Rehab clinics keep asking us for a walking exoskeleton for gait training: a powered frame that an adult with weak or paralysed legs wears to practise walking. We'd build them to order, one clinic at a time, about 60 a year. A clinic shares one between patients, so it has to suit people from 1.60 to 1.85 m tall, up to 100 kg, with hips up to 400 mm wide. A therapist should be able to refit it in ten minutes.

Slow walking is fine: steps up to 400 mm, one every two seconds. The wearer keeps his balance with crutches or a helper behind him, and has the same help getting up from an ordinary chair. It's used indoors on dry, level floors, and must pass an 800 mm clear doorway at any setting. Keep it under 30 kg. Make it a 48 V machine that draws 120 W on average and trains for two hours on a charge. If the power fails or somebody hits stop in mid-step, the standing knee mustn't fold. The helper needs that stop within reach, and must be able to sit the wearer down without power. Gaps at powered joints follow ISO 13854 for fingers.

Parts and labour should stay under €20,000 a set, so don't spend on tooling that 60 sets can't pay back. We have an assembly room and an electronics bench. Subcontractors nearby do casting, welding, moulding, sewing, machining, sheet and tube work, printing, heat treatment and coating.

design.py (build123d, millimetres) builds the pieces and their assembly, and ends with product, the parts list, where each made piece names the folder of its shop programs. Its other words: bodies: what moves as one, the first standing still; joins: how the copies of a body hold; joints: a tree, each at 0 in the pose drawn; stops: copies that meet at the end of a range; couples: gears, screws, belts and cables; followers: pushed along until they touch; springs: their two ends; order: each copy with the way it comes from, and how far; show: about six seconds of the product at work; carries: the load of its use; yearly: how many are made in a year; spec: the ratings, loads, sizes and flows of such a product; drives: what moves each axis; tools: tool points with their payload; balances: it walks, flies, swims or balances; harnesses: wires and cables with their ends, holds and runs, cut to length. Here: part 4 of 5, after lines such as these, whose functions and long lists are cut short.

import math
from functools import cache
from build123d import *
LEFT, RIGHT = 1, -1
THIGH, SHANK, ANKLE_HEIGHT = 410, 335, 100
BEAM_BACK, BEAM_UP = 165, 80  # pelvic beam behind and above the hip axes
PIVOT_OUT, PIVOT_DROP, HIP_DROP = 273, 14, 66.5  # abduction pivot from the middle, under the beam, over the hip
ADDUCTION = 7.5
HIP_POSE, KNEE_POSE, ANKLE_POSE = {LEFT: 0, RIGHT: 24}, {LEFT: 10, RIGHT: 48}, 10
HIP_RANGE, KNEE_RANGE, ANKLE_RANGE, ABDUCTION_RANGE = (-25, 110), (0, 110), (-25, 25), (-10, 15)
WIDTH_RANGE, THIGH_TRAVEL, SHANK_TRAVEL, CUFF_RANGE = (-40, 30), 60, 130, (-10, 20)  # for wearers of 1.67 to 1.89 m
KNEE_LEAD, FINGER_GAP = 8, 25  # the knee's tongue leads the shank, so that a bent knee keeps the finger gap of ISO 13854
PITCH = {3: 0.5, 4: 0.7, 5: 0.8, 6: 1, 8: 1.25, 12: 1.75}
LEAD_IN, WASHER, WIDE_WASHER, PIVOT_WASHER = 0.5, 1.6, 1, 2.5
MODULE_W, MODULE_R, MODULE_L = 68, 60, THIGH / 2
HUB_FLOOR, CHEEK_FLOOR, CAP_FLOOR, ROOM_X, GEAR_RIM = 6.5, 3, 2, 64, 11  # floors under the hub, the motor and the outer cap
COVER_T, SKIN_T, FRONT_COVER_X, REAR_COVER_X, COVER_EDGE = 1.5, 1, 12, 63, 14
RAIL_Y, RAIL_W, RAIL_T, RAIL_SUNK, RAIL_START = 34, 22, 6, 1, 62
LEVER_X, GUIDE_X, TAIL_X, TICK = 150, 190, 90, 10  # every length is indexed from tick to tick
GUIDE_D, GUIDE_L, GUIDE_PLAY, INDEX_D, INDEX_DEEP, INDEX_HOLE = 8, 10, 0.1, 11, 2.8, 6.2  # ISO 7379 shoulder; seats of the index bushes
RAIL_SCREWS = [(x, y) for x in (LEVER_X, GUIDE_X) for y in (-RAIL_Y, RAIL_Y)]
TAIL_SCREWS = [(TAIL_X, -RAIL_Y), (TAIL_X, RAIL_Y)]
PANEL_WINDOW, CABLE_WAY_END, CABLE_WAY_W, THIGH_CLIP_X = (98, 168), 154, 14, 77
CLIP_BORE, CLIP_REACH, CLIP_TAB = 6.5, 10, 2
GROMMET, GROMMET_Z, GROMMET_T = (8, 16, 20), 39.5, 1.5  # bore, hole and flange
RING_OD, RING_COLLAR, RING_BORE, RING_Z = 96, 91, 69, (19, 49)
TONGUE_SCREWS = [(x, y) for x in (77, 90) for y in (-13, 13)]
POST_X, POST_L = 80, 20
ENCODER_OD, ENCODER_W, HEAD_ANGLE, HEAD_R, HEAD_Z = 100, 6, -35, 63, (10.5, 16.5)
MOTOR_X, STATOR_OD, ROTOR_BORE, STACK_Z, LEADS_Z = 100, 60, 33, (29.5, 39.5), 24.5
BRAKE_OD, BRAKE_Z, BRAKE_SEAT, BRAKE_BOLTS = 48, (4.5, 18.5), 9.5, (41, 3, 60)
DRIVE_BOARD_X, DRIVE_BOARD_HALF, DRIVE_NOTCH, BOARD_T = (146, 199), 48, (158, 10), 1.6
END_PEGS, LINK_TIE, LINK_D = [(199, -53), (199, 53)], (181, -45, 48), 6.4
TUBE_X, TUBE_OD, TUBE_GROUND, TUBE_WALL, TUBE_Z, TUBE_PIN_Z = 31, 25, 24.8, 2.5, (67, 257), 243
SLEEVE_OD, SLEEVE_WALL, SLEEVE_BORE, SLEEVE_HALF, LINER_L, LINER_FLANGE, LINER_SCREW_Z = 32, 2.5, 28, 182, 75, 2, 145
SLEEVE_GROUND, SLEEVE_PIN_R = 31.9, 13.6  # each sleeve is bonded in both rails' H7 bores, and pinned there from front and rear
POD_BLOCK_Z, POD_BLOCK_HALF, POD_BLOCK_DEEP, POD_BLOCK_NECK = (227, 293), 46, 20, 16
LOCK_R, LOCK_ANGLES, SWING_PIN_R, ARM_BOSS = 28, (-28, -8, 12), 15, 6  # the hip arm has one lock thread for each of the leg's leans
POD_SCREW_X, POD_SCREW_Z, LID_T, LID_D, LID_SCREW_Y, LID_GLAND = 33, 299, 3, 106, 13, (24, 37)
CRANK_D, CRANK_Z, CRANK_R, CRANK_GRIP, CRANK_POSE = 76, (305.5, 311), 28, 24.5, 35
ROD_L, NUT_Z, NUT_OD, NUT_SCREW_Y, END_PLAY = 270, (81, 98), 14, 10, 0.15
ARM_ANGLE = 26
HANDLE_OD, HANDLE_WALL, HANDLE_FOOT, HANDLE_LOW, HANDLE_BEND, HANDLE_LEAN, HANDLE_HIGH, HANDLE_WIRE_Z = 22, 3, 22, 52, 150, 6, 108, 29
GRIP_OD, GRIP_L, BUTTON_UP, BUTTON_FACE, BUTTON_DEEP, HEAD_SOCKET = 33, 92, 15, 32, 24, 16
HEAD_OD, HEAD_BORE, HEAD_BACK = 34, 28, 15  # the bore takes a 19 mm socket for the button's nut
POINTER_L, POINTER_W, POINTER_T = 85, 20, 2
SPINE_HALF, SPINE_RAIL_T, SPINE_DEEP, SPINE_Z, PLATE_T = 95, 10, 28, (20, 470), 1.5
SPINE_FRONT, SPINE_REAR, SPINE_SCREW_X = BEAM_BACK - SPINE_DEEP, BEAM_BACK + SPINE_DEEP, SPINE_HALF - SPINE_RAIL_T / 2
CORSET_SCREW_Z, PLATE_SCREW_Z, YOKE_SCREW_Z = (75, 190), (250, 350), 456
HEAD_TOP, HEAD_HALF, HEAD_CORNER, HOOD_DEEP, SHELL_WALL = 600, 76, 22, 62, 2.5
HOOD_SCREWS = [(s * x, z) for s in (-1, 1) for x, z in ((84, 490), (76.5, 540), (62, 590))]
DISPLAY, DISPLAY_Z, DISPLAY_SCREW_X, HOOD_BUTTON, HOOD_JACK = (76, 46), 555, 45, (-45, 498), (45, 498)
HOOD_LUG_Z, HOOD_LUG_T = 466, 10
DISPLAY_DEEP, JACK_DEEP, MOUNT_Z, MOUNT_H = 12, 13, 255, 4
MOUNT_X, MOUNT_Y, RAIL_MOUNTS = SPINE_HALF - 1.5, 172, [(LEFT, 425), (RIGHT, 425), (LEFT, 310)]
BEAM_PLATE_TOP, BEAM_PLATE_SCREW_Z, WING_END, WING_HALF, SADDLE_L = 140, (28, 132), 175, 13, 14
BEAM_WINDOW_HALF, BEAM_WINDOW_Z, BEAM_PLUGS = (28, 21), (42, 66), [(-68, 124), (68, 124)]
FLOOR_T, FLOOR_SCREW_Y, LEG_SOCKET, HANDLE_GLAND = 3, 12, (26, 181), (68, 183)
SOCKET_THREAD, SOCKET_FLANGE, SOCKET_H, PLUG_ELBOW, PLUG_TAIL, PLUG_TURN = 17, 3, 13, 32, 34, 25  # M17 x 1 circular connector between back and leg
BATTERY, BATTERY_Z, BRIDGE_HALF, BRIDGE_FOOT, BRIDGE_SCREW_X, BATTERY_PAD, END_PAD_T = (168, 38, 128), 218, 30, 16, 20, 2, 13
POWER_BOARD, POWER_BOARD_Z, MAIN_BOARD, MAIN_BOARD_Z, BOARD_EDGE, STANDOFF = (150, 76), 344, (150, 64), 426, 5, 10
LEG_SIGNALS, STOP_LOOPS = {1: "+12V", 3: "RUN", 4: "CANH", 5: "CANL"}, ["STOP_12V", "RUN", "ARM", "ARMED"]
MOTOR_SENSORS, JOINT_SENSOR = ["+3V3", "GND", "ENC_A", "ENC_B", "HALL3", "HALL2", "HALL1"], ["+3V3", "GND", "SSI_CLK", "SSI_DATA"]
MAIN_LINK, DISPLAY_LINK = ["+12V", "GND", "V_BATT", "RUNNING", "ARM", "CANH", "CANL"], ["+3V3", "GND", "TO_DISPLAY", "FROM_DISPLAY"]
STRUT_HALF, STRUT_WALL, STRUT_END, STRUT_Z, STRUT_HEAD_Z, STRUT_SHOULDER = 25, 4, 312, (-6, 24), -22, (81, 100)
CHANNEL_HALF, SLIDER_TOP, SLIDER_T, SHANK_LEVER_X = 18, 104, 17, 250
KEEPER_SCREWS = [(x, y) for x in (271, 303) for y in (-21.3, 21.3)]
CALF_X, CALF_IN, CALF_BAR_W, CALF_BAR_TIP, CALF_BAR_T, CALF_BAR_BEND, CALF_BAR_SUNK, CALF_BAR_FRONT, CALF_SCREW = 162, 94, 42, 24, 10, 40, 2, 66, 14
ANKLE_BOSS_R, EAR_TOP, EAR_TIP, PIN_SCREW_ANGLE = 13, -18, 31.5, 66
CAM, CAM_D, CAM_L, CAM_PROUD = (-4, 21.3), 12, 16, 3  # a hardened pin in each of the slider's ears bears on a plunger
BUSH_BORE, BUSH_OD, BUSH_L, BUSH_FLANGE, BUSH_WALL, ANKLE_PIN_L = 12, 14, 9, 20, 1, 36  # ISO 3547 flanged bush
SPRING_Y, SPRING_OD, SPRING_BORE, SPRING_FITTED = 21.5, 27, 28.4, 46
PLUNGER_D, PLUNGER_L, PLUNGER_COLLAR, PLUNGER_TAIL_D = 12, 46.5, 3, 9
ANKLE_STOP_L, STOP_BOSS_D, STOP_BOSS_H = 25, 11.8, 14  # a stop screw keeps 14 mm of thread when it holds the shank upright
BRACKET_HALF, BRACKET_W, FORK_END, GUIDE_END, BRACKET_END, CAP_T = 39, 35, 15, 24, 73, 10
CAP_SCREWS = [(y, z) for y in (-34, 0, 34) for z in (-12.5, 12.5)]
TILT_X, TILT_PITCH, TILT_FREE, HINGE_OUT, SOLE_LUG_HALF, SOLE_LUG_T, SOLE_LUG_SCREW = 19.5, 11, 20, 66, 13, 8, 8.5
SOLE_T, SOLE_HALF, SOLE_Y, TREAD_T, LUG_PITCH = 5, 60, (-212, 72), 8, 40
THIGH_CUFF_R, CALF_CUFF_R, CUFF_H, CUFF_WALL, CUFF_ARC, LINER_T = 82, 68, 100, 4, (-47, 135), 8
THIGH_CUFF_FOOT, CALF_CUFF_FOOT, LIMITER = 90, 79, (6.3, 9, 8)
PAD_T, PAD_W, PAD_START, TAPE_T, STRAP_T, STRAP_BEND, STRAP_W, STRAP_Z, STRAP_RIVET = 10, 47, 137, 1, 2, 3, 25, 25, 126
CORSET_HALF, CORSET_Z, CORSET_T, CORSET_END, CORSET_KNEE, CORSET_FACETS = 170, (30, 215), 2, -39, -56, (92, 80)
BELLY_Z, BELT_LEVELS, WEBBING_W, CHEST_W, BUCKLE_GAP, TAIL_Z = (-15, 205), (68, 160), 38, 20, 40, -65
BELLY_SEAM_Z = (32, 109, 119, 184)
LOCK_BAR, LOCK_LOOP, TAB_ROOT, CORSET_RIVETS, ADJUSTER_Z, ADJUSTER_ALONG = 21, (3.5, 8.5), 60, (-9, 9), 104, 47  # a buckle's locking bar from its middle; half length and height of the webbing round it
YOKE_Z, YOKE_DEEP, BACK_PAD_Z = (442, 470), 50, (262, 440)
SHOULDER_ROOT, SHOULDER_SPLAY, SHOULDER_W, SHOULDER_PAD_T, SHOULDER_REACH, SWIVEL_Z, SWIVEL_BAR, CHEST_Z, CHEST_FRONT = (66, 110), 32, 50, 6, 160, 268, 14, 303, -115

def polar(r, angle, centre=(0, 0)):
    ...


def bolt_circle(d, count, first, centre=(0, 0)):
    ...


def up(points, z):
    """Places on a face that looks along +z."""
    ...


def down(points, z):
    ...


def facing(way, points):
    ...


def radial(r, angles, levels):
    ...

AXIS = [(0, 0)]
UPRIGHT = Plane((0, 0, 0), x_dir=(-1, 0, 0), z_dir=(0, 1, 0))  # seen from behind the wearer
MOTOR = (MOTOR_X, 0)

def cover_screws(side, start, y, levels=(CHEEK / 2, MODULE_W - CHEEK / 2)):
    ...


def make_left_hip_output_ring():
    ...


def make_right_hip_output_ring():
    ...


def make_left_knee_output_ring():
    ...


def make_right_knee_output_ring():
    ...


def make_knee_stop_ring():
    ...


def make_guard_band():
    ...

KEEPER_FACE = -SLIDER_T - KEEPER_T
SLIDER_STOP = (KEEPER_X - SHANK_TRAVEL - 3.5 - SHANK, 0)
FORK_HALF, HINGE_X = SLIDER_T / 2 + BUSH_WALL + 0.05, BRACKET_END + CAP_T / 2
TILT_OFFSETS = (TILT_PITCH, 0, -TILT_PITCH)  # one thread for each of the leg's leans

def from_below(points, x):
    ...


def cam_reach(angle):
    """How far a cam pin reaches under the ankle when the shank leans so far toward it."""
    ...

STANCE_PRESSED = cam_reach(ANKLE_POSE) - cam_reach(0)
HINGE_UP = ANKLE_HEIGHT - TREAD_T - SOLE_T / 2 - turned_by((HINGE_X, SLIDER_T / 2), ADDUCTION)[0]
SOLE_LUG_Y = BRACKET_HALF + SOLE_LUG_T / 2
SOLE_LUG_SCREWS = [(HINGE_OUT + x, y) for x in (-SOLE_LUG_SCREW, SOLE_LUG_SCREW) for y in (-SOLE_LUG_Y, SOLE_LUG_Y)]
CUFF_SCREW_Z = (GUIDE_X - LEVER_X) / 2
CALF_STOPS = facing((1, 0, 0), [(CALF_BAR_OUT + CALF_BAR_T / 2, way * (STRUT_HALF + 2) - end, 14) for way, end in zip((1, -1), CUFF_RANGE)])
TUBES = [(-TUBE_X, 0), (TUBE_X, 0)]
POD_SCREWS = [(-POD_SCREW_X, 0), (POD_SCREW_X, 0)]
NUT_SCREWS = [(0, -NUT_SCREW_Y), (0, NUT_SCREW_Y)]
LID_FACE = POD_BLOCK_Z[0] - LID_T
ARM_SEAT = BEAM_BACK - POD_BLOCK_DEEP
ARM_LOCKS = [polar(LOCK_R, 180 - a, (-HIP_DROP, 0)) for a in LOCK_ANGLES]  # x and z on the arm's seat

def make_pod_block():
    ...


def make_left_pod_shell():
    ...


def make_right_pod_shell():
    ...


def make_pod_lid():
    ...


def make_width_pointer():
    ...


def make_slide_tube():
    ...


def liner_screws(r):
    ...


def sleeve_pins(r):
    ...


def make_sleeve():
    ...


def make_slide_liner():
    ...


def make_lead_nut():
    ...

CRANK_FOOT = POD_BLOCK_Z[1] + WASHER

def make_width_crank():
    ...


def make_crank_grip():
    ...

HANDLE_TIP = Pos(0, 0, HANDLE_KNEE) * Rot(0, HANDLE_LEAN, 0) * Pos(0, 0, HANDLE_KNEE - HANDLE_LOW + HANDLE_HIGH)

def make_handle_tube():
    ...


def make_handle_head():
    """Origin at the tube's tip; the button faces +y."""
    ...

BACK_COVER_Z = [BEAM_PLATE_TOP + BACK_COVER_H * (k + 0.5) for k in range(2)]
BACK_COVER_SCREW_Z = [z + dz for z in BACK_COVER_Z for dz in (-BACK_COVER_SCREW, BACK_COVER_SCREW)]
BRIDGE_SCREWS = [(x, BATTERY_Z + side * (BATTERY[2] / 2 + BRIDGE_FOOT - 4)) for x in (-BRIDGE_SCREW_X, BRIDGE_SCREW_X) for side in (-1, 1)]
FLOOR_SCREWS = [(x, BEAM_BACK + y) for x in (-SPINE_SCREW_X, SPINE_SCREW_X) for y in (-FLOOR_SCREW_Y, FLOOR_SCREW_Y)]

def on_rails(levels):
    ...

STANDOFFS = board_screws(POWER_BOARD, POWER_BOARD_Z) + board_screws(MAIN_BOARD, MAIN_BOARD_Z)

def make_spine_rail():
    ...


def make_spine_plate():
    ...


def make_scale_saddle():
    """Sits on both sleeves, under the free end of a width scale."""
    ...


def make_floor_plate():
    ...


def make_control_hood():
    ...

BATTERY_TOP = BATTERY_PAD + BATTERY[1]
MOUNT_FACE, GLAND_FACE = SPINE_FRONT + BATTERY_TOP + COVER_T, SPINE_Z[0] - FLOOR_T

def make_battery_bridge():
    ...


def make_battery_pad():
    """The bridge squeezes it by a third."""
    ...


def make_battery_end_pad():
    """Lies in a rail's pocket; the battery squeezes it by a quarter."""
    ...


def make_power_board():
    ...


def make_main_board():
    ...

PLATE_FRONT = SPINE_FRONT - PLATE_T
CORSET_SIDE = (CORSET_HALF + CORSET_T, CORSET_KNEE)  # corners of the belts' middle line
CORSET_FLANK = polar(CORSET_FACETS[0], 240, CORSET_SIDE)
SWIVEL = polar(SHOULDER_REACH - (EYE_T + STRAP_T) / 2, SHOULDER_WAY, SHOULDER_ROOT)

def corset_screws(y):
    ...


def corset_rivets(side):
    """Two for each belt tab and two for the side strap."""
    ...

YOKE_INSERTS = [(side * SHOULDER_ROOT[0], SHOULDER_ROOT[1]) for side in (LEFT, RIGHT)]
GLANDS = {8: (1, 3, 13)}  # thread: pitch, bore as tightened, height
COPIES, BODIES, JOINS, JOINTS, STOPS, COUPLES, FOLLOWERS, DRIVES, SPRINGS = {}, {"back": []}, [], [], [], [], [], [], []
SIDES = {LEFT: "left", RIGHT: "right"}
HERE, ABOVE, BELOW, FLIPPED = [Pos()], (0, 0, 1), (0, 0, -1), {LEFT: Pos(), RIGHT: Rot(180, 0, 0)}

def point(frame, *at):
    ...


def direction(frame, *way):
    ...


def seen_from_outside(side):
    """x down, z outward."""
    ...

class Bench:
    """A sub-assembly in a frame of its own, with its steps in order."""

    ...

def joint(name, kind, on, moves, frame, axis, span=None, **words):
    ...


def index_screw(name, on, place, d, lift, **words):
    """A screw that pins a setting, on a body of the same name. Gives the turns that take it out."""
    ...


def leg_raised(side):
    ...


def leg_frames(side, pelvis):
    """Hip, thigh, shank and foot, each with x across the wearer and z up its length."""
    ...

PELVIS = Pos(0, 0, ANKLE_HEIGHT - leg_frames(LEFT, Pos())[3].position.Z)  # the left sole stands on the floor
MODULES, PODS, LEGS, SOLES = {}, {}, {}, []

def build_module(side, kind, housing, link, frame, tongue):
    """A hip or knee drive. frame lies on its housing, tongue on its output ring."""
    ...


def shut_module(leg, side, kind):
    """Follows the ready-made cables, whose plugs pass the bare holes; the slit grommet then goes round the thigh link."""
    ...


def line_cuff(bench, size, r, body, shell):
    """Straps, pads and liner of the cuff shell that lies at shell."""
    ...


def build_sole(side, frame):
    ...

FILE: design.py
def build_foot(side, ankle):
    name, frame = SIDES[side], ankle * seen_from_outside(side) * Pos(Z=-SLIDER_T / 2)
    body, upper, sole, upward = f"{name} foot", f"{name} lower shank", f"{name} sole", (-1, 0, 0)
    at_shank = Rot(0, 0, side * ANKLE_POSE)
    foot = Bench(f"{name} ankle and foot", body, frame)
    bracket = foot.fit("Ankle bracket")
    for place, inward in zip(up(AXIS, -FORK_HALF) + down(AXIS, FORK_HALF), (BUSH_L - 0.5, 0.5 - BUSH_L)):
        foot.fit("Ankle bush", [place], join=[(bracket, "press")], path=[direction(frame, 0, 0, inward), direction(frame, -40, 0, 0)])
    slider = Bench(f"{name} slider", upper, frame * at_shank)
    bar = slider.fit("Shank slider", [Pos(Z=SLIDER_T / 2)])
    cams = [slider.fit("Cam pin", [Pos(CAM[0], way * CAM[1], -CAM_L / 2)], join=[(bar, "glue")]) for way in (-side, side)]  # the fork shuts them in
    slider.fit("Cap screw M4x8", [Pos(*SLIDER_STOP, SLIDER_T / 2)])
    foot.take(slider, upward)
    foot.fit("Ankle pin", [Pos(Z=-ANKLE_PIN_L / 2)], body=upper, join=[(bar, "press")])
    foot.fit("Set screw M4x6", [at_shank * place for place in radial(BUSH_BORE / 2 + 6, [side * PIN_SCREW_ANGLE], [0])], body=upper)
    channels = list(zip(("Stance", "Swing"), (-side * SPRING_Y, side * SPRING_Y), (STANCE_PRESSED, 0), cams, reversed(ANKLE_RANGE)))
    for kind, y, pressed, cam, _ in channels:
        moving = f"{name} {kind.lower()} plunger"
        plunger = foot.fit("Ankle plunger", facing(upward, [(GUIDE_END + pressed, y, 0)]), (1, 0, 0), 80, body=moving)
        spring = foot.fit(f"{kind} spring", facing(upward, [(BRACKET_END, y, 0)]), (1, 0, 0))  # packed with grease
        SPRINGS.append({"copy": spring, "from": [body, point(frame, BRACKET_END, y, 0)], "to": [moving, point(frame, BRACKET_END - SPRING_FITTED + pressed, y, 0)]})
        FOLLOWERS.append({"joint": moving, "between": [plunger, cam], "toward": -1})
    cap = foot.fit("Spring cap", way=(1, 0, 0))
    foot.fit("Countersunk screw M4x20", from_below(CAP_SCREWS, BRACKET_END + CAP_T))
    for plunger, (kind, y, pressed, cam, end) in zip(foot.copies["Ankle plunger"], channels):
        moving, stroke = f"{name} {kind.lower()} plunger", [round(cam_reach(a) - cam_reach(0) - pressed, 2) for a in (0, abs(end))]
        stop = foot.fit("Ankle stop screw", from_below([(y, 0)], cam_reach(abs(end)) + PLUNGER_L + ANKLE_STOP_L))  # each turn in takes 3.3 degrees off the range; 7.5 turns of both lock the ankle
        joint(moving, "slide", body, moving, frame * Pos(GUIDE_END, y), (1, 0, 0), stroke)
        STOPS.extend([{"joint": moving, "at": stroke[0], "between": [plunger, bracket]}, {"joint": moving, "at": stroke[1], "between": [plunger, stop]},
                      {"joint": f"{name} ankle", "at": end - ANKLE_POSE, "between": [plunger, cam]}])
    joint(f"{name} ankle", "hinge", upper, body, frame, (0, 0, -side), [a - ANKLE_POSE for a in ANKLE_RANGE], holds_by=[plunger, cam], after=leg_raised(side))

    hinge, freed = ankle * Pos(-side * SLIDER_T / 2, 0, -HINGE_X) * Rot(0, -side * ADDUCTION, 0), leg_raised(side)
    for end, way in (("front", -1), ("rear", 1)):
        out = (0, side * way, 0)
        foot.fit("Dowel 6x16", facing(out, [(HINGE_X, side * way * (BRACKET_HALF - 9), 0)]), join=[(cap, "press")])
        lug = foot.fit("Sole lug", [frame.inverse() * hinge * Pos(Y=way * SOLE_LUG_Y) * Rot(90, 90 - 90 * side, 0)], out, body=sole)
        place = facing(out, [(TILT_X, side * way * (BRACKET_HALF + SOLE_LUG_T), TILT_OFFSETS[-1])])[0]
        foot.fit("Cap screw M5x14", [place], body=f"{name} {end} tilt lock")
        freed |= index_screw(f"{name} {end} tilt lock", body, frame * place, 5, 14.5)
    foot.take(build_sole(side, hinge * Pos(-side * HINGE_OUT, 0, -HINGE_UP)), BELOW, 130)
    foot.fit("Countersunk screw M5x16", [frame.inverse() * SOLES[-1][1] * place for place in down([(side * x, y) for x, y in SOLE_LUG_SCREWS], -SOLE_T / 2)], body=sole)
    span = (ADDUCTION - TILT_FREE, ADDUCTION + TILT_FREE)  # with both screws out
    joint(f"{name} sole tilt", "hinge", body, sole, hinge, (0, side, 0), span, holds_by=[lug, bracket], after=freed)
    STOPS.extend({"joint": f"{name} sole tilt", "at": at, "between": [cap, SOLES[-1][0]]} for at in span)
    return foot


def clamp(bench, piece, place, body, lift, **words):
    """A lever whose stud pins a setting. Gives the turns that free it."""
    bench.fit("Washer M6", [place], body=body)
    bench.fit(piece, [place * Pos(Z=WASHER)], body=body)
    return index_screw(body, bench.body, bench.frame * place, 6, lift, **words)


def build_shank(side, knee, ankle):
    name = SIDES[side]
    body, lower, calf = f"{name} shank", f"{name} lower shank", f"{name} calf cuff"
    shank = Bench(f"{name} lower leg", body, knee * seen_from_outside(side))
    strut = shank.fit(f"{name.title()} shank strut")
    shank.take(build_foot(side, ankle), BELOW)
    shank.fit("Shank keeper", way=BELOW, travel=25)
    shank.fit("Button screw M4x25", down(KEEPER_SCREWS, KEEPER_FACE), travel=30)
    freed = clamp(shank, "Long clamp lever", Pos(SHANK_LEVER_X, 0, STRUT_Z[1]) * Rot(0, 0, 180 - 15 * side), f"{name} shank lock", 25)
    joint(f"{name} shank length", "slide", body, lower, shank.frame * Pos(SHANK_LEVER_X), (1, 0, 0), (0, SHANK_TRAVEL), holds_by=[shank["Shank slider"], strut], after=leg_raised(side) | freed)
    STOPS.extend({"joint": f"{name} shank length", "at": at, "between": [shank[piece], strut]} for at, piece in ((0, "Shank slider"), (SHANK_TRAVEL, "Cap screw M4x8")))
    cuff = Bench(f"{calf} unit", calf, knee * Pos(-side * CALF_IN, 0, -CALF_X) * Rot(0, 90 - 90 * side, 0))
    cuff.fit("Calf cuff shell")
    bracket = cuff.fit("Calf bracket", way=(0, 1, 0), travel=160)
    for piece, rise in (("Compression limiter", 0), ("Washer M6", LIMITER[2]), ("Button screw M6x20", LIMITER[2] + WASHER)):
        cuff.fit(piece, facing((0, -1, 0), [(x, CALF_CUFF_FOOT - rise, 0) for x in (-CALF_SCREW, CALF_SCREW)]))
    line_cuff(cuff, "Calf", CALF_CUFF_R, calf, Pos())
    shank.take(cuff, (0, 1, 0), 120)
    freed = clamp(shank, "Calf clamp lever", Pos(CALF_X, 0, STRUT_Z[1] - CALF_BAR_SUNK + CALF_BAR_T) * Rot(0, 0, 180 - 45 * side), f"{name} cuff lock", 24, after={f"{name} shank lock": 180})
    joint(f"{name} cuff depth", "slide", body, calf, shank.frame * Pos(CALF_X, 0, STRUT_Z[1]), (0, side, 0), CUFF_RANGE, holds_by=[bracket, strut], after=freed)
    for at, place in zip(CUFF_RANGE, CALF_STOPS):
        pin = shank.fit("Dowel 4x12", [shank.frame.inverse() * cuff.frame * place * Pos(Z=-CALF_BAR_T - 4)], body=calf, join=[(bracket, "press")])
        STOPS.append({"joint": f"{name} cuff depth", "at": at, "between": [pin, strut]})
    return shank


def build_leg(side):
    name, (hip, thigh, knee, ankle) = SIDES[side], leg_frames(side, PELVIS)
    arm, upper, lower, shank = (f"{name} {body}" for body in ("hip arm", "thigh", "lower thigh", "shank"))
    inner_face = seen_from_outside(side) * Pos(Z=-MODULE_W / 2)
    hip_tongue, knee_tongue, at_knee = hip * inner_face * Rot(0, 0, side * (90 + ARM_ANGLE)), knee * inner_face * Rot(0, 0, -side * KNEE_LEAD), Pos(THIGH) * Rot(0, 0, 180)
    leg = Bench(f"{name} leg", upper, thigh * inner_face)
    local = leg.frame.inverse()
    leg.take(build_module(side, "knee", lower, shank, leg.frame * at_knee, knee_tongue), ABOVE)
    inside, outside = RAIL_SUNK - RAIL_T, MODULE_W - RAIL_SUNK + RAIL_T
    rails = [(0, -RAIL_Y), (0, RAIL_Y)]
    guides, clamps = RAIL_SCREWS[2:], RAIL_SCREWS[:2]
    leg.fit("Thigh rail", down(rails, RAIL_SUNK), body=lower)
    leg.fit("Button screw M4x12", [at_knee * place for place in down(TAIL_SCREWS, inside)], body=lower)
    leg.take(build_module(side, "hip", upper, arm, leg.frame, hip_tongue), ABOVE)
    leg.open = leg.fit("Shoulder screw", down(guides, inside - GUIDE_PLAY + GUIDE_L), travel=25)
    cheeks = [shut_module(leg, side, kind) for kind in ("knee", "hip")]
    rail = leg.fit("Thigh rail", up(rails, MODULE_W - RAIL_SUNK), body=lower)
    leg.fit("Button screw M4x12", [at_knee * place for place in up(TAIL_SCREWS, outside)], body=lower)
    leg.fit("Button screw M6x16", [at_knee * place for place in up(RAIL_SCREWS, outside)], body=lower)
    leg.fit("Shoulder screw", up(guides, outside + GUIDE_PLAY - GUIDE_L), travel=25)
    freed = leg_raised(side)
    for k, (piece, place) in enumerate(zip(2 * ["Clamp knob"] + 2 * ["Clamp lever"], down(clamps, inside) + up(clamps, outside)), 1):
        lock = Bench(f"{name} thigh lock {k} unit", f"{name} thigh lock {k}", leg.frame * place)
        lever = lock.fit(piece, [Pos(Z=WASHER)])
        lock.fit("Index bush", way=BELOW, join=[(lever, "glue")])
        leg.take(lock, ABOVE)
        freed |= index_screw(lock.body, upper, lock.frame, 6, 13)
    cuff = local * thigh * Pos(-side * (MODULE_W / 2 - inside + THIGH_CUFF_FOOT), 0, LEVER_X + CUFF_SCREW_Z - THIGH) * Rot(0, 90 - 90 * side, 0)
    leg.fit("Thigh cuff shell", [cuff], BELOW, body=lower)
    for piece, rise in (("Compression limiter", 0), ("Washer M6", LIMITER[2]), ("Button screw M6x25", LIMITER[2] + WASHER)):
        leg.fit(piece, [at_knee * place for place in down(RAIL_SCREWS, inside - rise)], body=lower, travel=190)
    line_cuff(leg, "Thigh", THIGH_CUFF_R, lower, cuff)
    joint(f"{name} thigh length", "slide", upper, lower, leg.frame * Pos(LEVER_X, 0, MODULE_W / 2), (1, 0, 0), (0, THIGH_TRAVEL), holds_by=[rail, cheeks[1]], after=freed)
    STOPS.extend({"joint": f"{name} thigh length", "at": at, "between": pair} for at, pair in ((0, cheeks), (THIGH_TRAVEL, [lever, rail])))
    leg.fit(f"{name.title()} hip arm", [local * hip * seen_from_outside(side)], body=arm)
    leg.swing_pin = leg.fit("Dowel 6x16", [local * hip * Pos(0, ARM_SEAT - 12, HIP_DROP + SWING_PIN_R) * Rot(-90, 0, 0)], body=arm, join=[(leg[f"{name.title()} hip arm"], "press")])
    leg.fit("Cap screw M6x20", [local * hip_tongue * place for place in down(TONGUE_SCREWS, RING_Z[0] + 9)], body=arm)
    leg.fit("Clip post", [local * hip_tongue * place for place in down([(POST_X, 0)], RING_Z[0])], body=arm)
    leg.take(build_shank(side, knee, ankle), ABOVE, 30)
    leg.fit("Cap screw M6x20", [local * knee_tongue * place for place in down(TONGUE_SCREWS, RING_Z[0] + 9)], body=shank)
    leg.clips = [hip_tongue * down([(POST_X, 0)], RING_Z[0] - POST_L)[0] * Rot(0, 0, 90 + 90 * side), leg.frame * down([(THIGH_CLIP_X, CLIP_REACH)], 0)[0] * Rot(0, 0, 180)]
    for place, body in zip(leg.clips, (arm, upper)):
        leg.fit("Cable clip", [local * place], body=body)
        leg.fit("Button screw M4x6", [local * place * Pos(Z=CLIP_TAB)], body=body)
    LEGS[side] = leg
    return leg


def close_modules(robot, side):
    for kind in ("hip", "knee"):
        module = MODULES[side, kind]
        front = -side if kind == "hip" else side
        for piece, edge, start in (("Front cover", front, FRONT_COVER_X), ("Rear cover", -front, REAR_COVER_X)):
            frame = robot.frame.inverse() * module.frame
            lie = Pos(Y=edge * MODULE_R) * Rot(-90 * edge, 0, 0) if piece == "Front cover" else FLIPPED[edge]
            way = (*polar(1, edge * 75), 0)
            if piece == "Front cover":
                cover = Bench(f"{SIDES[side]} {kind} front", module.body, module.frame * Pos(Z=MODULE_W / 2))
                cover.fit("Cover lip", [lie], (0, -edge, 0), join=[(cover.fit(piece, [lie]), "glue")])
                robot.take(cover, way, 45)
            else:
                robot.fit(piece, [frame * Pos(Z=MODULE_W / 2) * lie], direction(frame, *way), 45, module.body)
            robot.fit("Button screw M3x6", [frame * place for place in cover_screws(edge, start, MODULE_R + SKIN_T)], travel=15, body=module.body)


def build_pod(side):
    name = SIDES[side]
    body, turning = f"{name} pod", f"{name} width screw"
    pod = Bench(f"{name} pod unit", body, PELVIS * Pos(0, BEAM_BACK, BEAM_UP) * seen_from_outside(side))
    block = pod.fit("Pod block")
    pod.fit("Slide tube", up(TUBES, 0), BELOW, join=[(block, "glue")])
    pod.fit("Dowel 5x32", facing((0, 1, 0), [(x, -POD_BLOCK_NECK, TUBE_PIN_Z) for x, _ in TUBES]), join=[(block, "press")])
    pod.fit("Pod lid", [Pos(Z=LID_FACE + LID_T / 2) * FLIPPED[side]], BELOW, 170)
    pod.fit("Width pointer", [Plane((0, 0, LID_FACE), x_dir=(0, 0, 1), z_dir=(-side, 0, 0)).location], (0, side, 0))
    pod.fit("Button screw M4x12", down([(0, -side * LID_SCREW_Y)], LID_FACE) + down([(0, side * LID_SCREW_Y)], LID_FACE - POINTER_T), travel=180)
    pod.fit("Small gland", down([(LID_GLAND[0], side * LID_GLAND[1])], LID_FACE))
    pod.fit(f"{name.title()} pod shell", travel=80)

    handle = Bench(f"{name} handle", body, PELVIS * Pos(side * PIVOT_OUT, BEAM_BACK, BEAM_UP + HANDLE_FOOT) * Rot(0, 0, 90 + 90 * side))
    tube = handle.fit("Handle tube")
    handle.fit("Cable bush", radial(HANDLE_OD / 2 - HANDLE_WALL - 0.7, [180 + 90 * side], [HANDLE_WIRE_Z]), join=[(tube, "press")])
    handle.fit("Foam grip", [HANDLE_TIP * Pos(Z=-HEAD_SOCKET - GRIP_L)], travel=120, join=[(tube, "press")])
    head = HANDLE_TIP * Rot(0, 0, 90 + 90 * side)
    handle.fit("Handle head", [head])
    handle.fit("Button screw M3x8", [head * radial(HANDLE_OD / 2 + 3.5, [270], [-HEAD_SOCKET / 2])[0]])
    pod.handle, pod.button = handle.frame, handle.frame * head * Pos(0, BUTTON_FACE, BUTTON_UP) * Rot(-90, 0, 0)
    handle.fit("Stop button" if side == RIGHT else "Push button", [handle.frame.inverse() * pod.button])
    handle.fit("Button nut", [handle.frame.inverse() * pod.button * place for place in down(AXIS, -SHELL_WALL)])
    handle.fit("Blanking plug", [head * Pos(0, -HEAD_BACK, BUTTON_UP) * Rot(90, 0, 0)], join=[(handle["Handle head"], "press")])
    pod.take(handle, ABOVE)
    for screw, place in zip(("Cap screw M5x25", "Cap screw M5x16"), up(POD_SCREWS, POD_SCREW_Z)):  # the long one passes into the handle
        pod.fit(screw, [place])

    crank = Bench(f"{name} crank", turning, pod.frame * Rot(0, 0, side * CRANK_POSE))
    crank.fit("Width crank")
    crank.fit("Width screw", [Pos(Z=CRANK_Z[1])], BELOW)
    crank.fit("Set screw M4x6", radial(10, [180], [CRANK_FOOT + 4]))
    crank.fit("Crank grip", [Pos(CRANK_R, 0, CRANK_Z[1])])
    crank.fit("Button screw M4x30", [Pos(CRANK_R, 0, CRANK_Z[1] + CRANK_GRIP)])
    crank.fit("Thrust washer", [Pos(Z=POD_BLOCK_Z[1])], BELOW, ROD_L)
    pod.take(crank, ABOVE, ROD_L + 5)
    pod.fit("Thrust washer", down(AXIS, LID_FACE - END_PLAY), travel=190, body=turning)
    pod.fit("Lock nut M8", down(AXIS, LID_FACE - END_PLAY - WASHER), travel=190, body=turning)
    joint(f"{name} width crank", "hinge", body, turning, pod.frame * Pos(Z=PIVOT_OUT), ABOVE, [360 * mm / PITCH[8] for mm in WIDTH_RANGE])
    PODS[side] = pod
    return pod


def hang_leg(robot, side):
    name, beam = SIDES[side], Pos(0, BEAM_BACK, BEAM_UP) * seen_from_outside(side)
    pod, arm = PODS[side], f"{name} hip arm"
    robot.take(build_leg(side), direction(LEGS[side].frame.inverse(), 0, -1, 0))
    hip = PELVIS.inverse() * leg_frames(side, PELVIS)[0]
    rear = BEAM_BACK + POD_BLOCK_DEEP
    pivot, lock = (hip * Pos(side * z, rear, -x) * Rot(-90, 0, 0) for x, z in ((-HIP_DROP, 0), ARM_LOCKS[-1]))
    robot.fit("Washer M12", [pivot], body=arm)
    robot.fit("Cap screw M12x60", [pivot * Pos(Z=PIVOT_WASHER)], travel=110, body=arm)
    robot.fit("Washer M8", [lock], body=f"{name} abduction lock")
    robot.fit("Cap screw M8x60", [lock * Pos(Z=WASHER)], travel=110, body=f"{name} abduction lock")
    place = Pos(side * LEG_SOCKET[0], LEG_SOCKET[1], GLAND_FACE) * Rot(0, 0, 90 - side * (90 + PLUG_TURN)) * Rot(180, 0, 0)
    LEGS[side].plug, LEGS[side].inlet = robot.fit("Leg plug", [place], travel=20), PELVIS * place
    freed = leg_raised(side) | index_screw(f"{name} abduction lock", arm, PELVIS * lock, 8, 60)
    span = [a + ADDUCTION for a in ABDUCTION_RANGE]
    joint(f"{name} abduction", "hinge", pod.body, arm, PELVIS * hip * Pos(0, BEAM_BACK, HIP_DROP), (0, -side, 0), span, holds_by=[robot[f"{name.title()} hip arm"], pod["Pod block"]], after=freed)
    STOPS.extend({"joint": f"{name} abduction", "at": at, "between": [LEGS[side].swing_pin, pod["Pod block"]]} for at in span)


def from_behind(y):
    return Pos(Y=y) * UPRIGHT.location

def build_back(robot):
    beams = {side: Pos(0, BEAM_BACK, BEAM_UP) * seen_from_outside(side) for side in SIDES}
    front, inside = from_behind(PLATE_FRONT), from_behind(SPINE_FRONT)
    plate = robot.fit("Spine plate", [front])
    for piece, points in (("Standoff", STANDOFFS), ("Stud", BRIDGE_SCREWS)):  # clinched: the sheet flows into their grooves
        robot.fit(piece, [front * place for place in up(points, 0)], (0, -1, 0), join=[(plate, "press")])
    ladder = Bench("pelvic beam", "back", PELVIS)
    ladder.fit("Sleeve", [beams[LEFT] * up(TUBES, 0)[0]])
    rails = [ladder.fit("Spine rail", [beam], travel=110, join=[(ladder["Sleeve"], "glue")]) for beam in beams.values()]  # retaining compound
    ladder.fit("Sleeve", [beams[LEFT] * up(TUBES, 0)[1]], travel=290, join=[(rail, "glue") for rail in rails])
    for rail, beam in zip(rails, beams.values()):
        ladder.fit("Dowel 5x14", [beam * tube * place for tube in up(TUBES, 0) for place in sleeve_pins(SLEEVE_PIN_R)[1::2]], travel=20, join=[(rail, "press")])
    robot.take(ladder, (0, 1, 0))
    robot.fit("Button screw M4x10", [front * place for place in down(on_rails(PLATE_SCREW_Z), 0)])
    for side, beam in beams.items():
        name = SIDES[side]
        for place, sleeve in zip(up(TUBES, SLEEVE_HALF), robot.copies["Sleeve"]):
            liner = robot.fit("Slide liner", [beam * place], travel=90, join=[(sleeve, "press")])
        nut = robot.fit("Lead nut", [beam], travel=110)
        robot.fit("Cap screw M3x12", [beam * place for place in up(NUT_SCREWS, NUT_Z[1])], travel=110)
        robot.fit("Scale saddle", [beam * Pos(Z=WING_END - 3) * Rot(0, 0, 90 - 90 * side)], (0, 1, 0), join=[(sleeve, "glue") for sleeve in robot.copies["Sleeve"]])
        robot.take(build_pod(side), ABOVE, 150)
        end = robot.fit("Lock nut M8", [beam * down(AXIS, NUT_Z[0] - WIDTH_RANGE[1])[0]], travel=20, body=f"{name} width screw")
        joint(f"{name} width", "slide", "back", f"{name} pod", PELVIS * beam * Pos(Z=SLEEVE_HALF), ABOVE, WIDTH_RANGE)
        COUPLES.append({"follows": f"{name} width", "drive": f"{name} width crank", "ratio": PITCH[8] / 360, "between": [robot["Width screw"], nut]})
        STOPS.extend({"joint": f"{name} width", "at": at, "between": pair} for at, pair in zip(WIDTH_RANGE, ([robot["Pod lid"], liner], [end, nut])))
    robot.fit("Set screw M3x3", [beams[LEFT] * tube * place for tube in up(TUBES, 0) for place in liner_screws(SLEEVE_BORE / 2 + 3)])
    robot.fit("Floor plate", [Pos(Z=GLAND_FACE)], BELOW)
    robot.fit("Button screw M4x10", down(FLOOR_SCREWS, GLAND_FACE))
    for piece, (x, y) in (("Leg socket", LEG_SOCKET), ("Small gland", HANDLE_GLAND)):
        robot.fit(piece, down([(side * x, y) for side in SIDES], GLAND_FACE))
    robot.fit("Battery pad", [inside * Pos(0, BATTERY_Z)], join=[(plate, "glue")])
    for (side, beam), rail in zip(beams.items(), robot.copies["Spine rail"]):
        robot.fit("Battery end pad", [beam * place for place in down([(BEAM_UP - BATTERY_Z + 18, -7 * side)], MOUNT_X)], travel=40, join=[(rail, "glue")])
    robot.fit("Battery", [inside * Pos(0, BATTERY_Z, BATTERY_PAD)])
    robot.fit("Battery bridge", [Pos(0, SPINE_FRONT, BATTERY_Z) * Rot(0, 90, 0)], (0, 1, 0))
    robot.fit("Lock nut M4", [inside * place for place in up(BRIDGE_SCREWS, COVER_T)])
    robot.fit("Tie mount", [from_behind(MOUNT_FACE) * Pos(-side * BRIDGE_SCREW_X, MOUNT_Z) for side in SIDES], join=[(robot["Battery bridge"], "glue")])
    for side, z in RAIL_MOUNTS:
        robot.fit("Tie mount", [Pos(side * MOUNT_X, MOUNT_Y, z) * Rot(0, -90 * side, 90)], travel=40, join=[(robot.copies["Spine rail"][side == RIGHT], "glue")])
    robot.fit("Power board", [front * Pos(0, POWER_BOARD_Z, STANDOFF)])
    robot.fit("Main board", [front * Pos(0, MAIN_BOARD_Z, STANDOFF)])
    robot.fit("Button screw M3x8", [front * place for place in up(STANDOFFS, STANDOFF + BOARD_T)])
    hood = Bench("control head", "back", PELVIS * inside)
    hood.fit("Control hood")
    hood.fit("Display", [Pos(0, DISPLAY_Z, HOOD_DEEP)])
    hood.fit("Tapping screw 2.9x9.5", up([(x, DISPLAY_Z) for x in (-DISPLAY_SCREW_X, DISPLAY_SCREW_X)], HOOD_DEEP + 2))
    hood.fit("Power button", up([HOOD_BUTTON], HOOD_DEEP))
    hood.fit("Charge socket", up([HOOD_JACK], HOOD_DEEP))
    hood.fit("Button nut", down([HOOD_BUTTON], HOOD_DEEP - SHELL_WALL))
    hood.fit("Socket nut", down([HOOD_JACK], HOOD_DEEP - SHELL_WALL))
    robot.take(hood, ABOVE)
    robot.fit("Tapping screw 2.9x9.5", [front * place for place in down(HOOD_SCREWS, 0)])
    robot.fit("Tapping screw 2.9x19", [beam * Pos(BEAM_UP - HOOD_LUG_Z, 0, SPINE_HALF) for beam in beams.values()])


def close_back(robot):
    rear = from_behind(SPINE_REAR)
    robot.fit("Beam plate", [rear], path=[(0, 0, 30), (0, 70, 0)])
    robot.fit("Button screw M4x10", [rear * place for place in up(on_rails(BEAM_PLATE_SCREW_Z), PLATE_T)])
    robot.fit("Hub plug", [rear * place for place in up(BEAM_PLUGS, PLATE_T)], join=[(robot["Beam plate"], "press")])
    robot.fit("Back cover", [rear * Pos(0, z) for z in BACK_COVER_Z])
    robot.fit("Button screw M4x12", [rear * place for place in up(on_rails(BACK_COVER_SCREW_Z), 4)])


def on_belt(side, corner, heading, along, z, out=0):
    """A place on the outer face of the belts, along a straight run from one of their corners; its x runs on toward the navel."""
    x, y = polar(STRAP_T / 2 + out, heading + 90, polar(along, heading, corner))
    dx, dy = polar(1, heading + 90)
    return Plane((side * x, y, z), x_dir=(side * dy, -dx, 0), z_dir=(side * dx, dy, 0)).location


def build_harness(robot):
    # Every fixed end is looped through its buckle or eye and sewn to itself; these are drawn sewn on flat
    forward = (0, -1, 0)
    belts = Bench("belts", "back", PELVIS)
    cushion = belts.fit("Belly pad")
    belts.fit("Belly seam", [Pos(Z=z) for z in BELLY_SEAM_Z], forward, join=[(cushion, "glue")])
    for z in BELT_LEVELS:
        belt = belts.fit("Waist belt", [Pos(Z=z)], forward, 120, join=[(cushion, "glue")])
        for side in SIDES:
            place = on_belt(side, CORSET_SIDE, 240, CORSET_FACETS[0] / 2, z)
            belts.fit("Belt buckle", [place], join=[(belt, "sew")])
            belts.fit("Belt buckle plug", [place], together=True)
            belts.fit("Belt tab", [Pos(Z=z) * Rot(0, 90 - 90 * side, 0)], in_place="threaded")
    lower_belt, upper_belt = belts.copies["Waist belt"]
    for side in SIDES:
        upright = on_belt(side, CORSET_FLANK, 210, ADJUSTER_ALONG, 0) * Rot(0, 0, 90 + 90 * side)
        hanger = belts.fit("Front hanger", [upright], join=[(upper_belt, "sew")])
        lock = belts.fit("Strap adjuster", [upright * Pos(0, ADJUSTER_Z, STRAP_T) * Rot(0, 0, 90)], join=[(hanger, "sew")])
        belts.fit("Front strap", [upright * Rot(0, -90, 0)], join=[(lower_belt, "sew"), (lock, "tie")], in_place="threaded")
    corset = Bench("corset", "back", PELVIS)
    shell = corset.fit("Corset shell")
    corset.take(belts, forward, 120)
    for side in SIDES:
        swivel, flank = Pos(side * SWIVEL[0], SWIVEL[1], SWIVEL_Z), Bench(f"{SIDES[side]} side strap", "back", PELVIS)
        lock = flank.fit("Swivel lock", [swivel * Rot(0, 0, 90 - 90 * side)])
        flank.fit("Swivel eye", [swivel * Rot(0, 0, side * SHOULDER_SPLAY - 90)], together=True)
        flank.fit("Side strap", [Pos(Y=SWIVEL[1]) * Rot(0, 0, 90 - 90 * side) * Rot(90, 0, 0)], join=[(lock, "tie")], in_place="threaded")
        corset.take(flank, (side, 0, 0), 30)
        corset.fit("Wide washer M4", corset_rivets(side)[:4], travel=20)
        for place, way in zip(corset_rivets(side)[4:], (-1, 1)):
            corset.fit("Wide washer M4", [place], (0, way, 0), 25)
        corset.fit("Corset rivet", [place * Pos(Z=-STRAP_T - CORSET_T) * Rot(180, 0, 0) for place in corset_rivets(side)], travel=20)
    corset.fit("Corset pad", way=BELOW, travel=200, join=[(shell, "glue")])
    robot.take(corset, forward, 250)
    robot.fit("Wide washer M4", corset_screws(PLATE_FRONT - CORSET_T), travel=40)
    robot.fit("Button screw M4x12", corset_screws(PLATE_FRONT - CORSET_T - WIDE_WASHER), travel=40)
    robot.fit("Back pad", [from_behind(PLATE_FRONT - PAD_T)], forward, join=[(robot["Spine plate"], "glue")])
    yoke = robot.fit("Shoulder yoke", way=forward)
    robot.fit("Button screw M4x16", facing(forward, [(x, PLATE_FRONT - 10, z) for x, z in on_rails([YOKE_SCREW_Z])]))
    robot.fit("Insert M5", up(YOKE_INSERTS, YOKE_Z[1]), join=[(yoke, "press")])  # knurled and set with heat
    for side, root, eye in zip(SIDES, YOKE_INSERTS, robot.copies["Swivel eye"]):
        heading = Rot(0, 0, side * SHOULDER_SPLAY - 90)
        strap = robot.fit("Shoulder strap", [Pos(*root) * heading * Rot(90, 0, 0)], ABOVE, join=[(eye, "sew")])
        robot.fit("Shoulder pad", [Pos(*root) * heading * Rot(90, 0, 0)], direction(heading, 0, side, 0), join=[(strap, "glue")])
        robot.fit("Wide washer M5", up([root], YOKE_Z[1] + STRAP_T))
        robot.fit("Button screw M5x12", up([root], YOKE_Z[1] + STRAP_T + WIDE_WASHER))
    left, right = robot.copies["Shoulder strap"]
    fixed = robot.fit("Chest strap", [Pos(Z=CHEST_Z) * Rot(0, 180, 0)], forward, join=[(right, "sew")])
    place = Pos(0, CHEST_FRONT - STRAP_T / 2, CHEST_Z) * Rot(90, 0, 180)
    robot.fit("Chest buckle", [place], join=[(fixed, "sew")])
    robot.fit("Chest buckle plug", [place], together=True)
    robot.fit("Chest tab", [Pos(Z=CHEST_Z)], join=[(left, "sew")], in_place="threaded")


ROBOT = Bench("exoskeleton", "back", PELVIS)
build_back(ROBOT)
for each_side in SIDES:
    hang_leg(ROBOT, each_side)
for each_side in SIDES:
    close_modules(ROBOT, each_side)
close_back(ROBOT)
build_harness(ROBOT)


# ======== Wiring ========
# Rails
#   48 V: battery (40 A) > 30 A fuse > four MOSFETs > a 12 A slow fuse for each leg (10 A rated, 20 A peak) > M17 socket and plug > leg cable > hip drive board > thigh link > knee drive board,
#     all in AWG16 (12 A) but for the battery's AWG12 leads. A resistor charges this rail with 25 mA at most before the MOSFETs close. Each brake's AWG24 leads have a 0.5 A fuse on their drive board.
#   12 V, 2 A (0.8 A drawn): converter on the power board, behind the power button; 1 A fuses for the drive boards and the main board, 0.5 A for the stop loop (AWG28).
#   3.3 V: a 1 A converter on the main board, and one of 0.5 A on each drive board for its controller and sensors.
#   RUN, 12 V: passes the stop button's first contact; when it opens, the gate drivers shut and all four brakes close, without software.
#   ARM, 3.3 V: from the main board through its second contact; when it opens, the MOSFETs cut the 48 V rail.
#   CHARGING: a live charger on the socket overrides ARM on the power board, so the 48 V rail stays off and the brakes closed, without software.
# Loads and inputs
#   Four motors (5 A, 10 A peak): bridge of their drive board, J3, motor leads.
#   Hall and incremental sensors: J4, sensor leads. Joint encoders: J5, encoder leads. Four brakes (0.15 A): Q1 and Q2 in series, J6, brake leads.
#   CAN: one twisted pair from knee to knee; the solder jumper of each knee's board ends it in 120 ohms.
#   Stop button: power board J4, right handle cable. Step button: main board J3, left handle cable.
#   Display: main board J2. Power button: power board J3. Charge socket: power board J2, 3 A fuse.
HARNESSES = []
COLOURS = ["red", "black", "yellow", "green", "blue", "white", "orange"]
FREE_LENGTHS = {
    "battery leads": [100], "board link": [50], "switch leads": [125, 90], "charge leads": [125, 95], "display leads": [130],
    "left handle cable": [176, 124, 205, 116, 146, 70, 120], "right handle cable": [176, 124, 205, 116, 146, 90],
    "socket leads": [85, 146, 90, 85], "leg cable": [250, 172, 135, 40, 42], "thigh link": [20, 245, 20, 35, 35],
    "motor leads": [70], "sensor leads": [45], "encoder leads": [60, 80], "brake leads": [65],
}


def plug(board, ref, **words):
    return {"board": board, "ref": ref, **words}


def terminal(copy, by, frame, at, out, row, **words):
    return {"on": copy, "by": by, "at": point(frame, *at), "out": direction(frame, *out), "row": direction(frame, *row), **words}


def hold(frame, at, along, **words):
    return {**words, "at": point(frame, *at), "along": direction(frame, *along)}


def rail_tie(k, along, **words):
    side, z = RAIL_MOUNTS[k]
    return hold(PELVIS, (side * (MOUNT_X - MOUNT_H - 1.8), MOUNT_Y, z), along, tie=ROBOT.copies["Tie mount"][2 + k], **words)


def led(frame, *points):
    return [point(frame, *p) for p in points]


def laid(name, way):
    """The run from end a over the holds and points of way to end b; its holds; and the lengths that are left."""
    lengths = iter(FREE_LENGTHS.get(name) or FREE_LENGTHS[" ".join(name.split()[-2:])])
    via, holds = ["a", next(lengths)], {}
    for stop in way:
        if isinstance(stop, dict):
            holds[key := f"h{len(holds) + 1}"] = stop
        via += [key, next(lengths)] if isinstance(stop, dict) else [stop]
    return [*via, "b"], holds, lengths


def harness(name, after, start, way, end, nets, wires, cover=None):
    """One run; pin 1 goes to pin 1."""
    via, holds, _ = laid(name, way)
    HARNESSES.append({"name": name, "after": after, "ends": {"a": start, "b": end}, "holds": holds, "runs": [{"via": via, **({"cover": cover} if cover else {})}],
                      "wires": [[net, f"a.{pin}", f"b.{pin}", *wire] for pin, (net, wire) in enumerate(zip(nets, wires), 1)]})


def bus(name, after, start, way, end, supply, amps, cover):
    """Motor supply and signals. An end is one six-pin connector, or two plugs that part at the hold next to them."""
    via, holds, lengths = laid(name, way)
    ends = dict(zip("ac", start)) | dict(zip("bd", end))
    first, last = via.index("h1" if "c" in ends else "a"), via.index(f"h{len(holds)}" if "d" in ends else "b")
    runs = [{"via": via[first:last + 1], "cover": cover}]
    runs += [via[:first + 1], ["c", next(lengths), via[first]]] if "c" in ends else []
    runs += [via[last:], [via[last], next(lengths), "d"]] if "d" in ends else []
    (near, near_pins), (far, far_pins) = ((own, list(LEG_SIGNALS)) if own in ends else (shared, [3, 4, 5, 6]) for shared, own in ("ac", "bd"))
    logic, run, *pair = [(net, str(p), str(q)) for net, p, q in zip(LEG_SIGNALS.values(), near_pins, far_pins)]
    signal = lambda net, p, q, colour, load: [net, f"{near}.{p}", f"{far}.{q}", f"AWG26 silicone {colour}", load]
    HARNESSES.append({"name": name, "after": after, "ends": ends, "holds": holds, "runs": runs,
                      "wires": [["GND", "a.1", "b.1", "AWG16 silicone black", amps], [supply[0], "a.2", "b.2", "AWG16 silicone red", amps], signal(supply[1], *logic[1:], "orange", 0.25), signal(*run, "white", 0.01)],
                      "cables": [{"kind": "2x0.08 twisted pair, PTFE, flex", "d": 1.6, "from": near, "to": far, "cores": [[*core, colour, 0.05] for core, colour in zip(pair, ("yellow", "green"))]}]})


def coloured(size, amps, colours=COLOURS):
    return [(f"{size} {colour}", amps) for colour in colours]


def wire_module(side, kind):
    module, name = MODULES[side, kind], f"{SIDES[side]} {kind}"
    frame, board, after, forward, row = module.frame, module["Drive board"], module["End wall"], (1, 0, 0), (0, 1, 0)
    winding = lambda y, pitch: terminal(module["Motor stator"], "lead", frame, (MOTOR_X + STATOR_OD / 2 - 1.8, y, LEADS_Z + 0.5), forward, row, pitch=pitch)
    harness(f"{name} motor leads", after, winding(3.8, 2), led(frame, (140, 7, 27), (144, 22, 42), (151, 36, 46)), plug(board, "J3", fitted_in_place=True), "UVW", coloured("AWG20 silicone", 5, COLOURS[2:]))
    harness(f"{name} sensor leads", after, winding(-4, 0.9), led(frame, (138, -6, 27), (146, -15, 36)), plug(board, "J4"), MOTOR_SENSORS, coloured("AWG28 PTFE", 0.02))
    head = terminal(module["Encoder read head"], "lead", frame * Rot(0, 0, HEAD_ANGLE), (HEAD_R + 4, 5, sum(HEAD_Z) / 2), forward, row, pitch=0.9)
    dab = hold(frame, (MOTOR_X + 8, -31, CHEEK_FLOOR + 1.2), forward, by="glue", on=module["Gear cheek"], after=module["Countersunk screw M3x12"])
    harness(f"{name} encoder leads", module["Countersunk screw M3x12"], head, [*led(frame, (65, -37, 13.5), (74, -31, 9), (TAIL_X, -26, 6)), dab, *led(frame, (136, -32, 8), (141, -33, 28), (147, -34, 35))],
            plug(board, "J5", after=after), JOINT_SENSOR, coloured("AWG28 PTFE", 0.05))
    coil = terminal(module["Brake body"], "lead", frame * Pos(*MOTOR) * Rot(0, 0, -15), (BRAKE_OD / 2, 0, 8), forward, row, pitch=1.2)
    harness(f"{name} brake leads", after, coil, led(frame, (142, -7, 9), (151, -6, 22), (157, -9, 34)), plug(board, "J6"), ["BRAKE_48V", "BRAKE"], coloured("AWG24 PTFE", 0.15))


def wire_leg(side):
    name, leg, hip, knee = SIDES[side], LEGS[side], MODULES[side, "hip"], MODULES[side, "knee"]
    sockets = lambda module, *refs: [plug(module["Drive board"], ref, keyed="the thigh link takes the two sockets beside its tie") for ref in refs]
    ties = [hold(module.frame, LINK_TIE, (way, 0, 0), tie=module["End wall"]) for module, way in ((hip, -1), (knee, 1))]
    loop = [(164, -44, 48), (146, -23, 46), (164, -2, 42), (196, 0, GROMMET_Z)]  # each module's loop pays out half of the thigh's travel
    rails = ("+48V", "+12V")
    bus(f"{name} thigh link", leg.open, sockets(hip, "J2", "J8"), [ties[0], *led(hip.frame, *loop), *led(knee.frame, *reversed(loop)), ties[1]], sockets(knee, "J2", "J8"), rails, 5, "sleeve")
    k, x = side == RIGHT, LEG_SOCKET[0]
    clips = [hold(place, (0, -CLIP_REACH, CLIP_BORE / 2 + 1), (1, 0, 0), by=clip, after=clip) for place, clip in zip(leg.clips, leg.copies["Cable clip"])]
    socket = ROBOT.copies["Leg socket"][k]
    feed = [plug(ROBOT["Power board"], f"J{n + k}", keyed="either socket serves either leg") for n in (5, 8)]
    contacts = {str(pin): point(leg.inlet, *at, -FLOOR_T - 2) for pin, at in enumerate(bolt_circle(7, 6, 0), 1)}
    way = [*led(PELVIS, (side * 20, 184, 305)), hold(PELVIS, (side * BRIDGE_SCREW_X, MOUNT_FACE + MOUNT_H + 3, MOUNT_Z), BELOW, tie=ROBOT.copies["Tie mount"][k]),
           hold(PELVIS, (side * x, BEAM_BACK + SLEEVE_OD / 2 + 3.2, BEAM_UP + TUBE_X), BELOW, by="tape", on=ROBOT.copies["Sleeve"][0]), *led(PELVIS, (side * x, 186, 55))]
    bus(f"{name} socket leads", ROBOT["Main board"], feed, way, [terminal(socket, "lead", leg.inlet, (0, 0, -FLOOR_T - 2), BELOW, (1, 0, 0), pins=contacts)], (f"{name.upper()}_48V", "LEG_12V"), 10, "braid")
    inlet = terminal(socket, "M17 6", leg.inlet, (PLUG_TAIL, 0, PLUG_ELBOW), (1, 0, 0), (0, 1, 0), drawn=leg.plug, after=leg.plug, keyed="either socket serves either leg")
    way = [*led(PELVIS, (side * 100, 155, -35), (side * 160, 145, -20), (side * 205, 115, 28)), clips[0], *led(hip.frame, (8, side * 8, -14)), clips[1],
           *led(hip.frame, (122, 0, -4), (146, 3, 10), (151, 5, 34)), hold(hip.frame, (168, 14, 54), (0.9, 0.4, 0.2))]
    bus(f"{name} leg cable", leg.open, [inlet], way, sockets(hip, "J1", "J7"), rails, 10, "braid")


def wire_handle(side):
    pod, k, (x, y), boards = PODS[side], side == RIGHT, HANDLE_GLAND, ROBOT["Main board"]
    button, board, ref, nets, size = (("Push button", "Main board", "J3", ["STEP", "GND"], "AWG26"), ("Stop button", "Power board", "J4", STOP_LOOPS, "AWG28"))[k]
    gland, window = (LID_GLAND[0], side * LID_GLAND[1]), -HANDLE_FOOT - HANDLE_WIRE_Z
    way = [*led(pod.handle * HANDLE_TIP, (0, 0, -5)), *led(pod.handle, (0, 0, HANDLE_LOW)),
           *led(pod.frame, (window - 9, -side * 3, PIVOT_OUT)), hold(pod.frame, (window, side * (HANDLE_OD - HANDLE_WALL) / 2, PIVOT_OUT), (0, side, 0), by=pod["Cable bush"]),
           *led(pod.frame, (-49, side * 20, PIVOT_OUT - 10), (-36, side * 25, 241), (0, side * 30, 237), (*gland, 234)),
           hold(pod.frame, (*gland, LID_FACE - GLANDS[8][2] + 4), BELOW, by=pod["Small gland"], after=boards), *led(PELVIS, (side * 165, 202, 35), (side * 95, 190, -22)),
           hold(PELVIS, (side * x, y, GLAND_FACE - GLANDS[8][2] + 4), ABOVE, by=ROBOT.copies["Small gland"][2 + k], after=boards),
           hold(PELVIS, (side * x, BEAM_BACK + SLEEVE_OD / 2 + 1.6, BEAM_UP + TUBE_X), ABOVE, by="tape", on=ROBOT.copies["Sleeve"][0], after=boards),
           hold(PELVIS, (side * (x - 14), SPINE_FRONT + BATTERY_TOP + 1.5, MOUNT_Z), ABOVE, by="tape", on=ROBOT["Battery"], after=boards),
           *(led(PELVIS, (-58, 180, 305)) if k else [*led(PELVIS, (72, 180, 288)), rail_tie(2, ABOVE, after=boards), *led(PELVIS, (76, 172, 355), (60, 172, 398))])]
    harness(f"{SIDES[side]} handle cable", pod["Handle head"], terminal(pod[button], "solder", pod.button, (0, 0, -BUTTON_DEEP), BELOW, (1, 0, 0), pitch=8 / len(nets)), way,
            plug(ROBOT[board], ref, fitted_in_place=True, after=boards), nets, coloured(f"{size} silicone", 0.05), "sleeve")


def wire_back():
    inside, power, main, hood, row = PELVIS * from_behind(SPINE_FRONT), ROBOT["Power board"], ROBOT["Main board"], "@control head", (1, 0, 0)
    pack = terminal(ROBOT["Battery"], "lead", inside, (72, BATTERY_Z + BATTERY[2] / 2, 24), (0, 1, 0), row, pitch=5)
    harness("battery leads", main, pack, led(inside, (72, 310, 38), (65, 338, 56)), plug(power, "J1"), ["GND", "BATTERY"], coloured("AWG12 silicone", 20, ["black", "red"]))
    harness("board link", main, plug(power, "J7"), led(inside, (-21, 388, 34)), plug(main, "J1"), MAIN_LINK, coloured("AWG26 PTFE", 0.3))
    for k, name, piece, at, depth, ref, nets, amps in ((0, "switch", "Power button", HOOD_BUTTON, BUTTON_DEEP, "J3", ["STANDBY", "SWITCHED"], 0.3),
                                                       (1, "charge", "Charge socket", HOOD_JACK, JACK_DEEP, "J2", ["CHARGE", "GND"], 2)):
        harness(f"{name} leads", hood, terminal(ROBOT[piece], "solder", inside, (*at, HOOD_DEEP - depth), BELOW, row, pitch=4),
                [*led(inside, (1.3 * at[0], 480, 28)), rail_tie(k, BELOW), *led(inside, (1.3 * at[0], 382, 44))], plug(power, ref), nets, coloured("AWG22 silicone", amps), "twisted")
    screen = terminal(ROBOT["Display"], "lead", inside, (-12, DISPLAY_Z - 15, HOOD_DEEP - DISPLAY_DEEP), BELOW, row, pitch=1.25)
    harness("display leads", hood, screen, led(inside, (-12, 520, 34), (-12, 470, 34)), plug(main, "J2"), DISPLAY_LINK, coloured("AWG28 PTFE", 0.15))


wire_back()
for each_side in SIDES:
    wire_handle(each_side)
    wire_leg(each_side)
    wire_module(each_side, "hip")
    wire_module(each_side, "knee")

ALLOY_7075, ALLOY_6061, ALLOY_5052 = "aluminium 7075-T6", "aluminium 6061-T6", "aluminium 5052-H32"
SILVER, GREY, BLACK, CLOTH = "aluminium", "#55585e paint", "#1d1e20 paint", "#1b1b1d fabric"
REDUCER = "strain wave reducer, short component set 25, 100 to 1, 47 N m rated, 110 N m peak, flexspline holes undersize for reaming"
ROLLER_BEARING = "crossed roller bearing 50 x 80 x 13, sealed, 20.9 kN"
FRAMELESS_MOTOR = "frameless torque motor 60 x 10, bore 33, 48 V, 0.5 N m, with Hall and incremental sensors"
BELT_BUCKLE = "flat side-release buckle with ladder lock for 38 mm webbing, 62 x 44 x 8"
CHEST_BUCKLE = "flat side-release buckle with ladder lock for 20 mm webbing, 62 x 26 x 8"
BRAKE = "thin spring-applied brake 0.6 N m, 48 V 7 W, bore 6, 48 x 14, with detented hand release lever"


def made(folder, material, finish, **words):
    return {"folder": folder, "material": material, "finish": finish, **words}


def unit(name, material, finish, grams, threads=(), **words):
    return {"bought": name, "material": material, "finish": finish, "grams": grams, **({"threads": threads} if threads else {}), **words}


def thread(male, d, start, end, pitch=None):
    return {"male": male, "d": d, "pitch": pitch or PITCH[d], "from": start, "to": end}


def from_the_back_out(body="back"):
    return [each for first in JOINTS if first["on"] == body for each in (first, *from_the_back_out(first["moves"]))]


def posture(left, right, seconds):
    moves = {}
    for side, angles in ((LEFT, left), (RIGHT, right)):
        for kind, angle, pose in zip(("hip", "knee", "ankle"), angles, (HIP_POSE[side], KNEE_POSE[side], ANKLE_POSE)):
            moves[f"{SIDES[side]} {kind}"] = angle - pose
    return {"move": moves, "seconds": seconds}


LEG_LOAD = 6.6
STANCE, PUSH_OFF, SWING, HEEL_STRIKE, HIGH_STEP = (4, 13, 9), (-14, 10, 15), (32, 58, 0), (22, 5, -5), (80, 85, 0)

if __name__ == "__main__":
    assembly = Compound(children=[
        *[place * make_spine_plate() for place in COPIES["Spine plate"]],  # Spine plate
        *[place * make_spine_rail() for place in COPIES["Spine rail"]],  # Spine rail
        *[place * make_sleeve() for place in COPIES["Sleeve"]],  # Sleeve
        *[place * make_slide_liner() for place in COPIES["Slide liner"]],  # Slide liner
        *[place * make_lead_nut() for place in COPIES["Lead nut"]],  # Lead nut
        *[place * make_scale_saddle() for place in COPIES["Scale saddle"]],  # Scale saddle
        *[place * make_pod_block() for place in COPIES["Pod block"]],  # Pod block
        *[place * make_slide_tube() for place in COPIES["Slide tube"]],  # Slide tube
        *[place * make_pod_lid() for place in COPIES["Pod lid"]],  # Pod lid
        *[place * make_width_pointer() for place in COPIES["Width pointer"]],  # Width pointer
        *[place * make_left_pod_shell() for place in COPIES["Left pod shell"]],  # Left pod shell
        *[place * make_handle_tube() for place in COPIES["Handle tube"]],  # Handle tube
        *[place * make_handle_head() for place in COPIES["Handle head"]],  # Handle head
        *[place * make_width_crank() for place in COPIES["Width crank"]],  # Width crank
        *[place * make_crank_grip() for place in COPIES["Crank grip"]],  # Crank grip
        *[place * make_right_pod_shell() for place in COPIES["Right pod shell"]],  # Right pod shell
        *[place * make_floor_plate() for place in COPIES["Floor plate"]],  # Floor plate
        *[place * make_battery_pad() for place in COPIES["Battery pad"]],  # Battery pad
        *[place * make_battery_end_pad() for place in COPIES["Battery end pad"]],  # Battery end pad
        *[place * make_battery_bridge() for place in COPIES["Battery bridge"]],  # Battery bridge
        *[place * make_power_board() for place in COPIES["Power board"]],  # Power board
        *[place * make_main_board() for place in COPIES["Main board"]],  # Main board
        *[place * make_control_hood() for place in COPIES["Control hood"]],  # Control hood
        *[place * make_left_hip_output_ring() for place in COPIES["Left hip output ring"]],  # Left hip output ring
        *[place * make_left_knee_output_ring() for place in COPIES["Left knee output ring"]],  # Left knee output ring
        *[place * make_right_hip_output_ring() for place in COPIES["Right hip output ring"]],  # Right hip output ring
        *[place * make_right_knee_output_ring() for place in COPIES["Right knee output ring"]],  # Right knee output ring
        *[place * make_knee_stop_ring() for place in COPIES["Knee stop ring"]],  # Knee stop ring
        *[place * make_guard_band() for place in COPIES["Guard band"]],  # Guard band
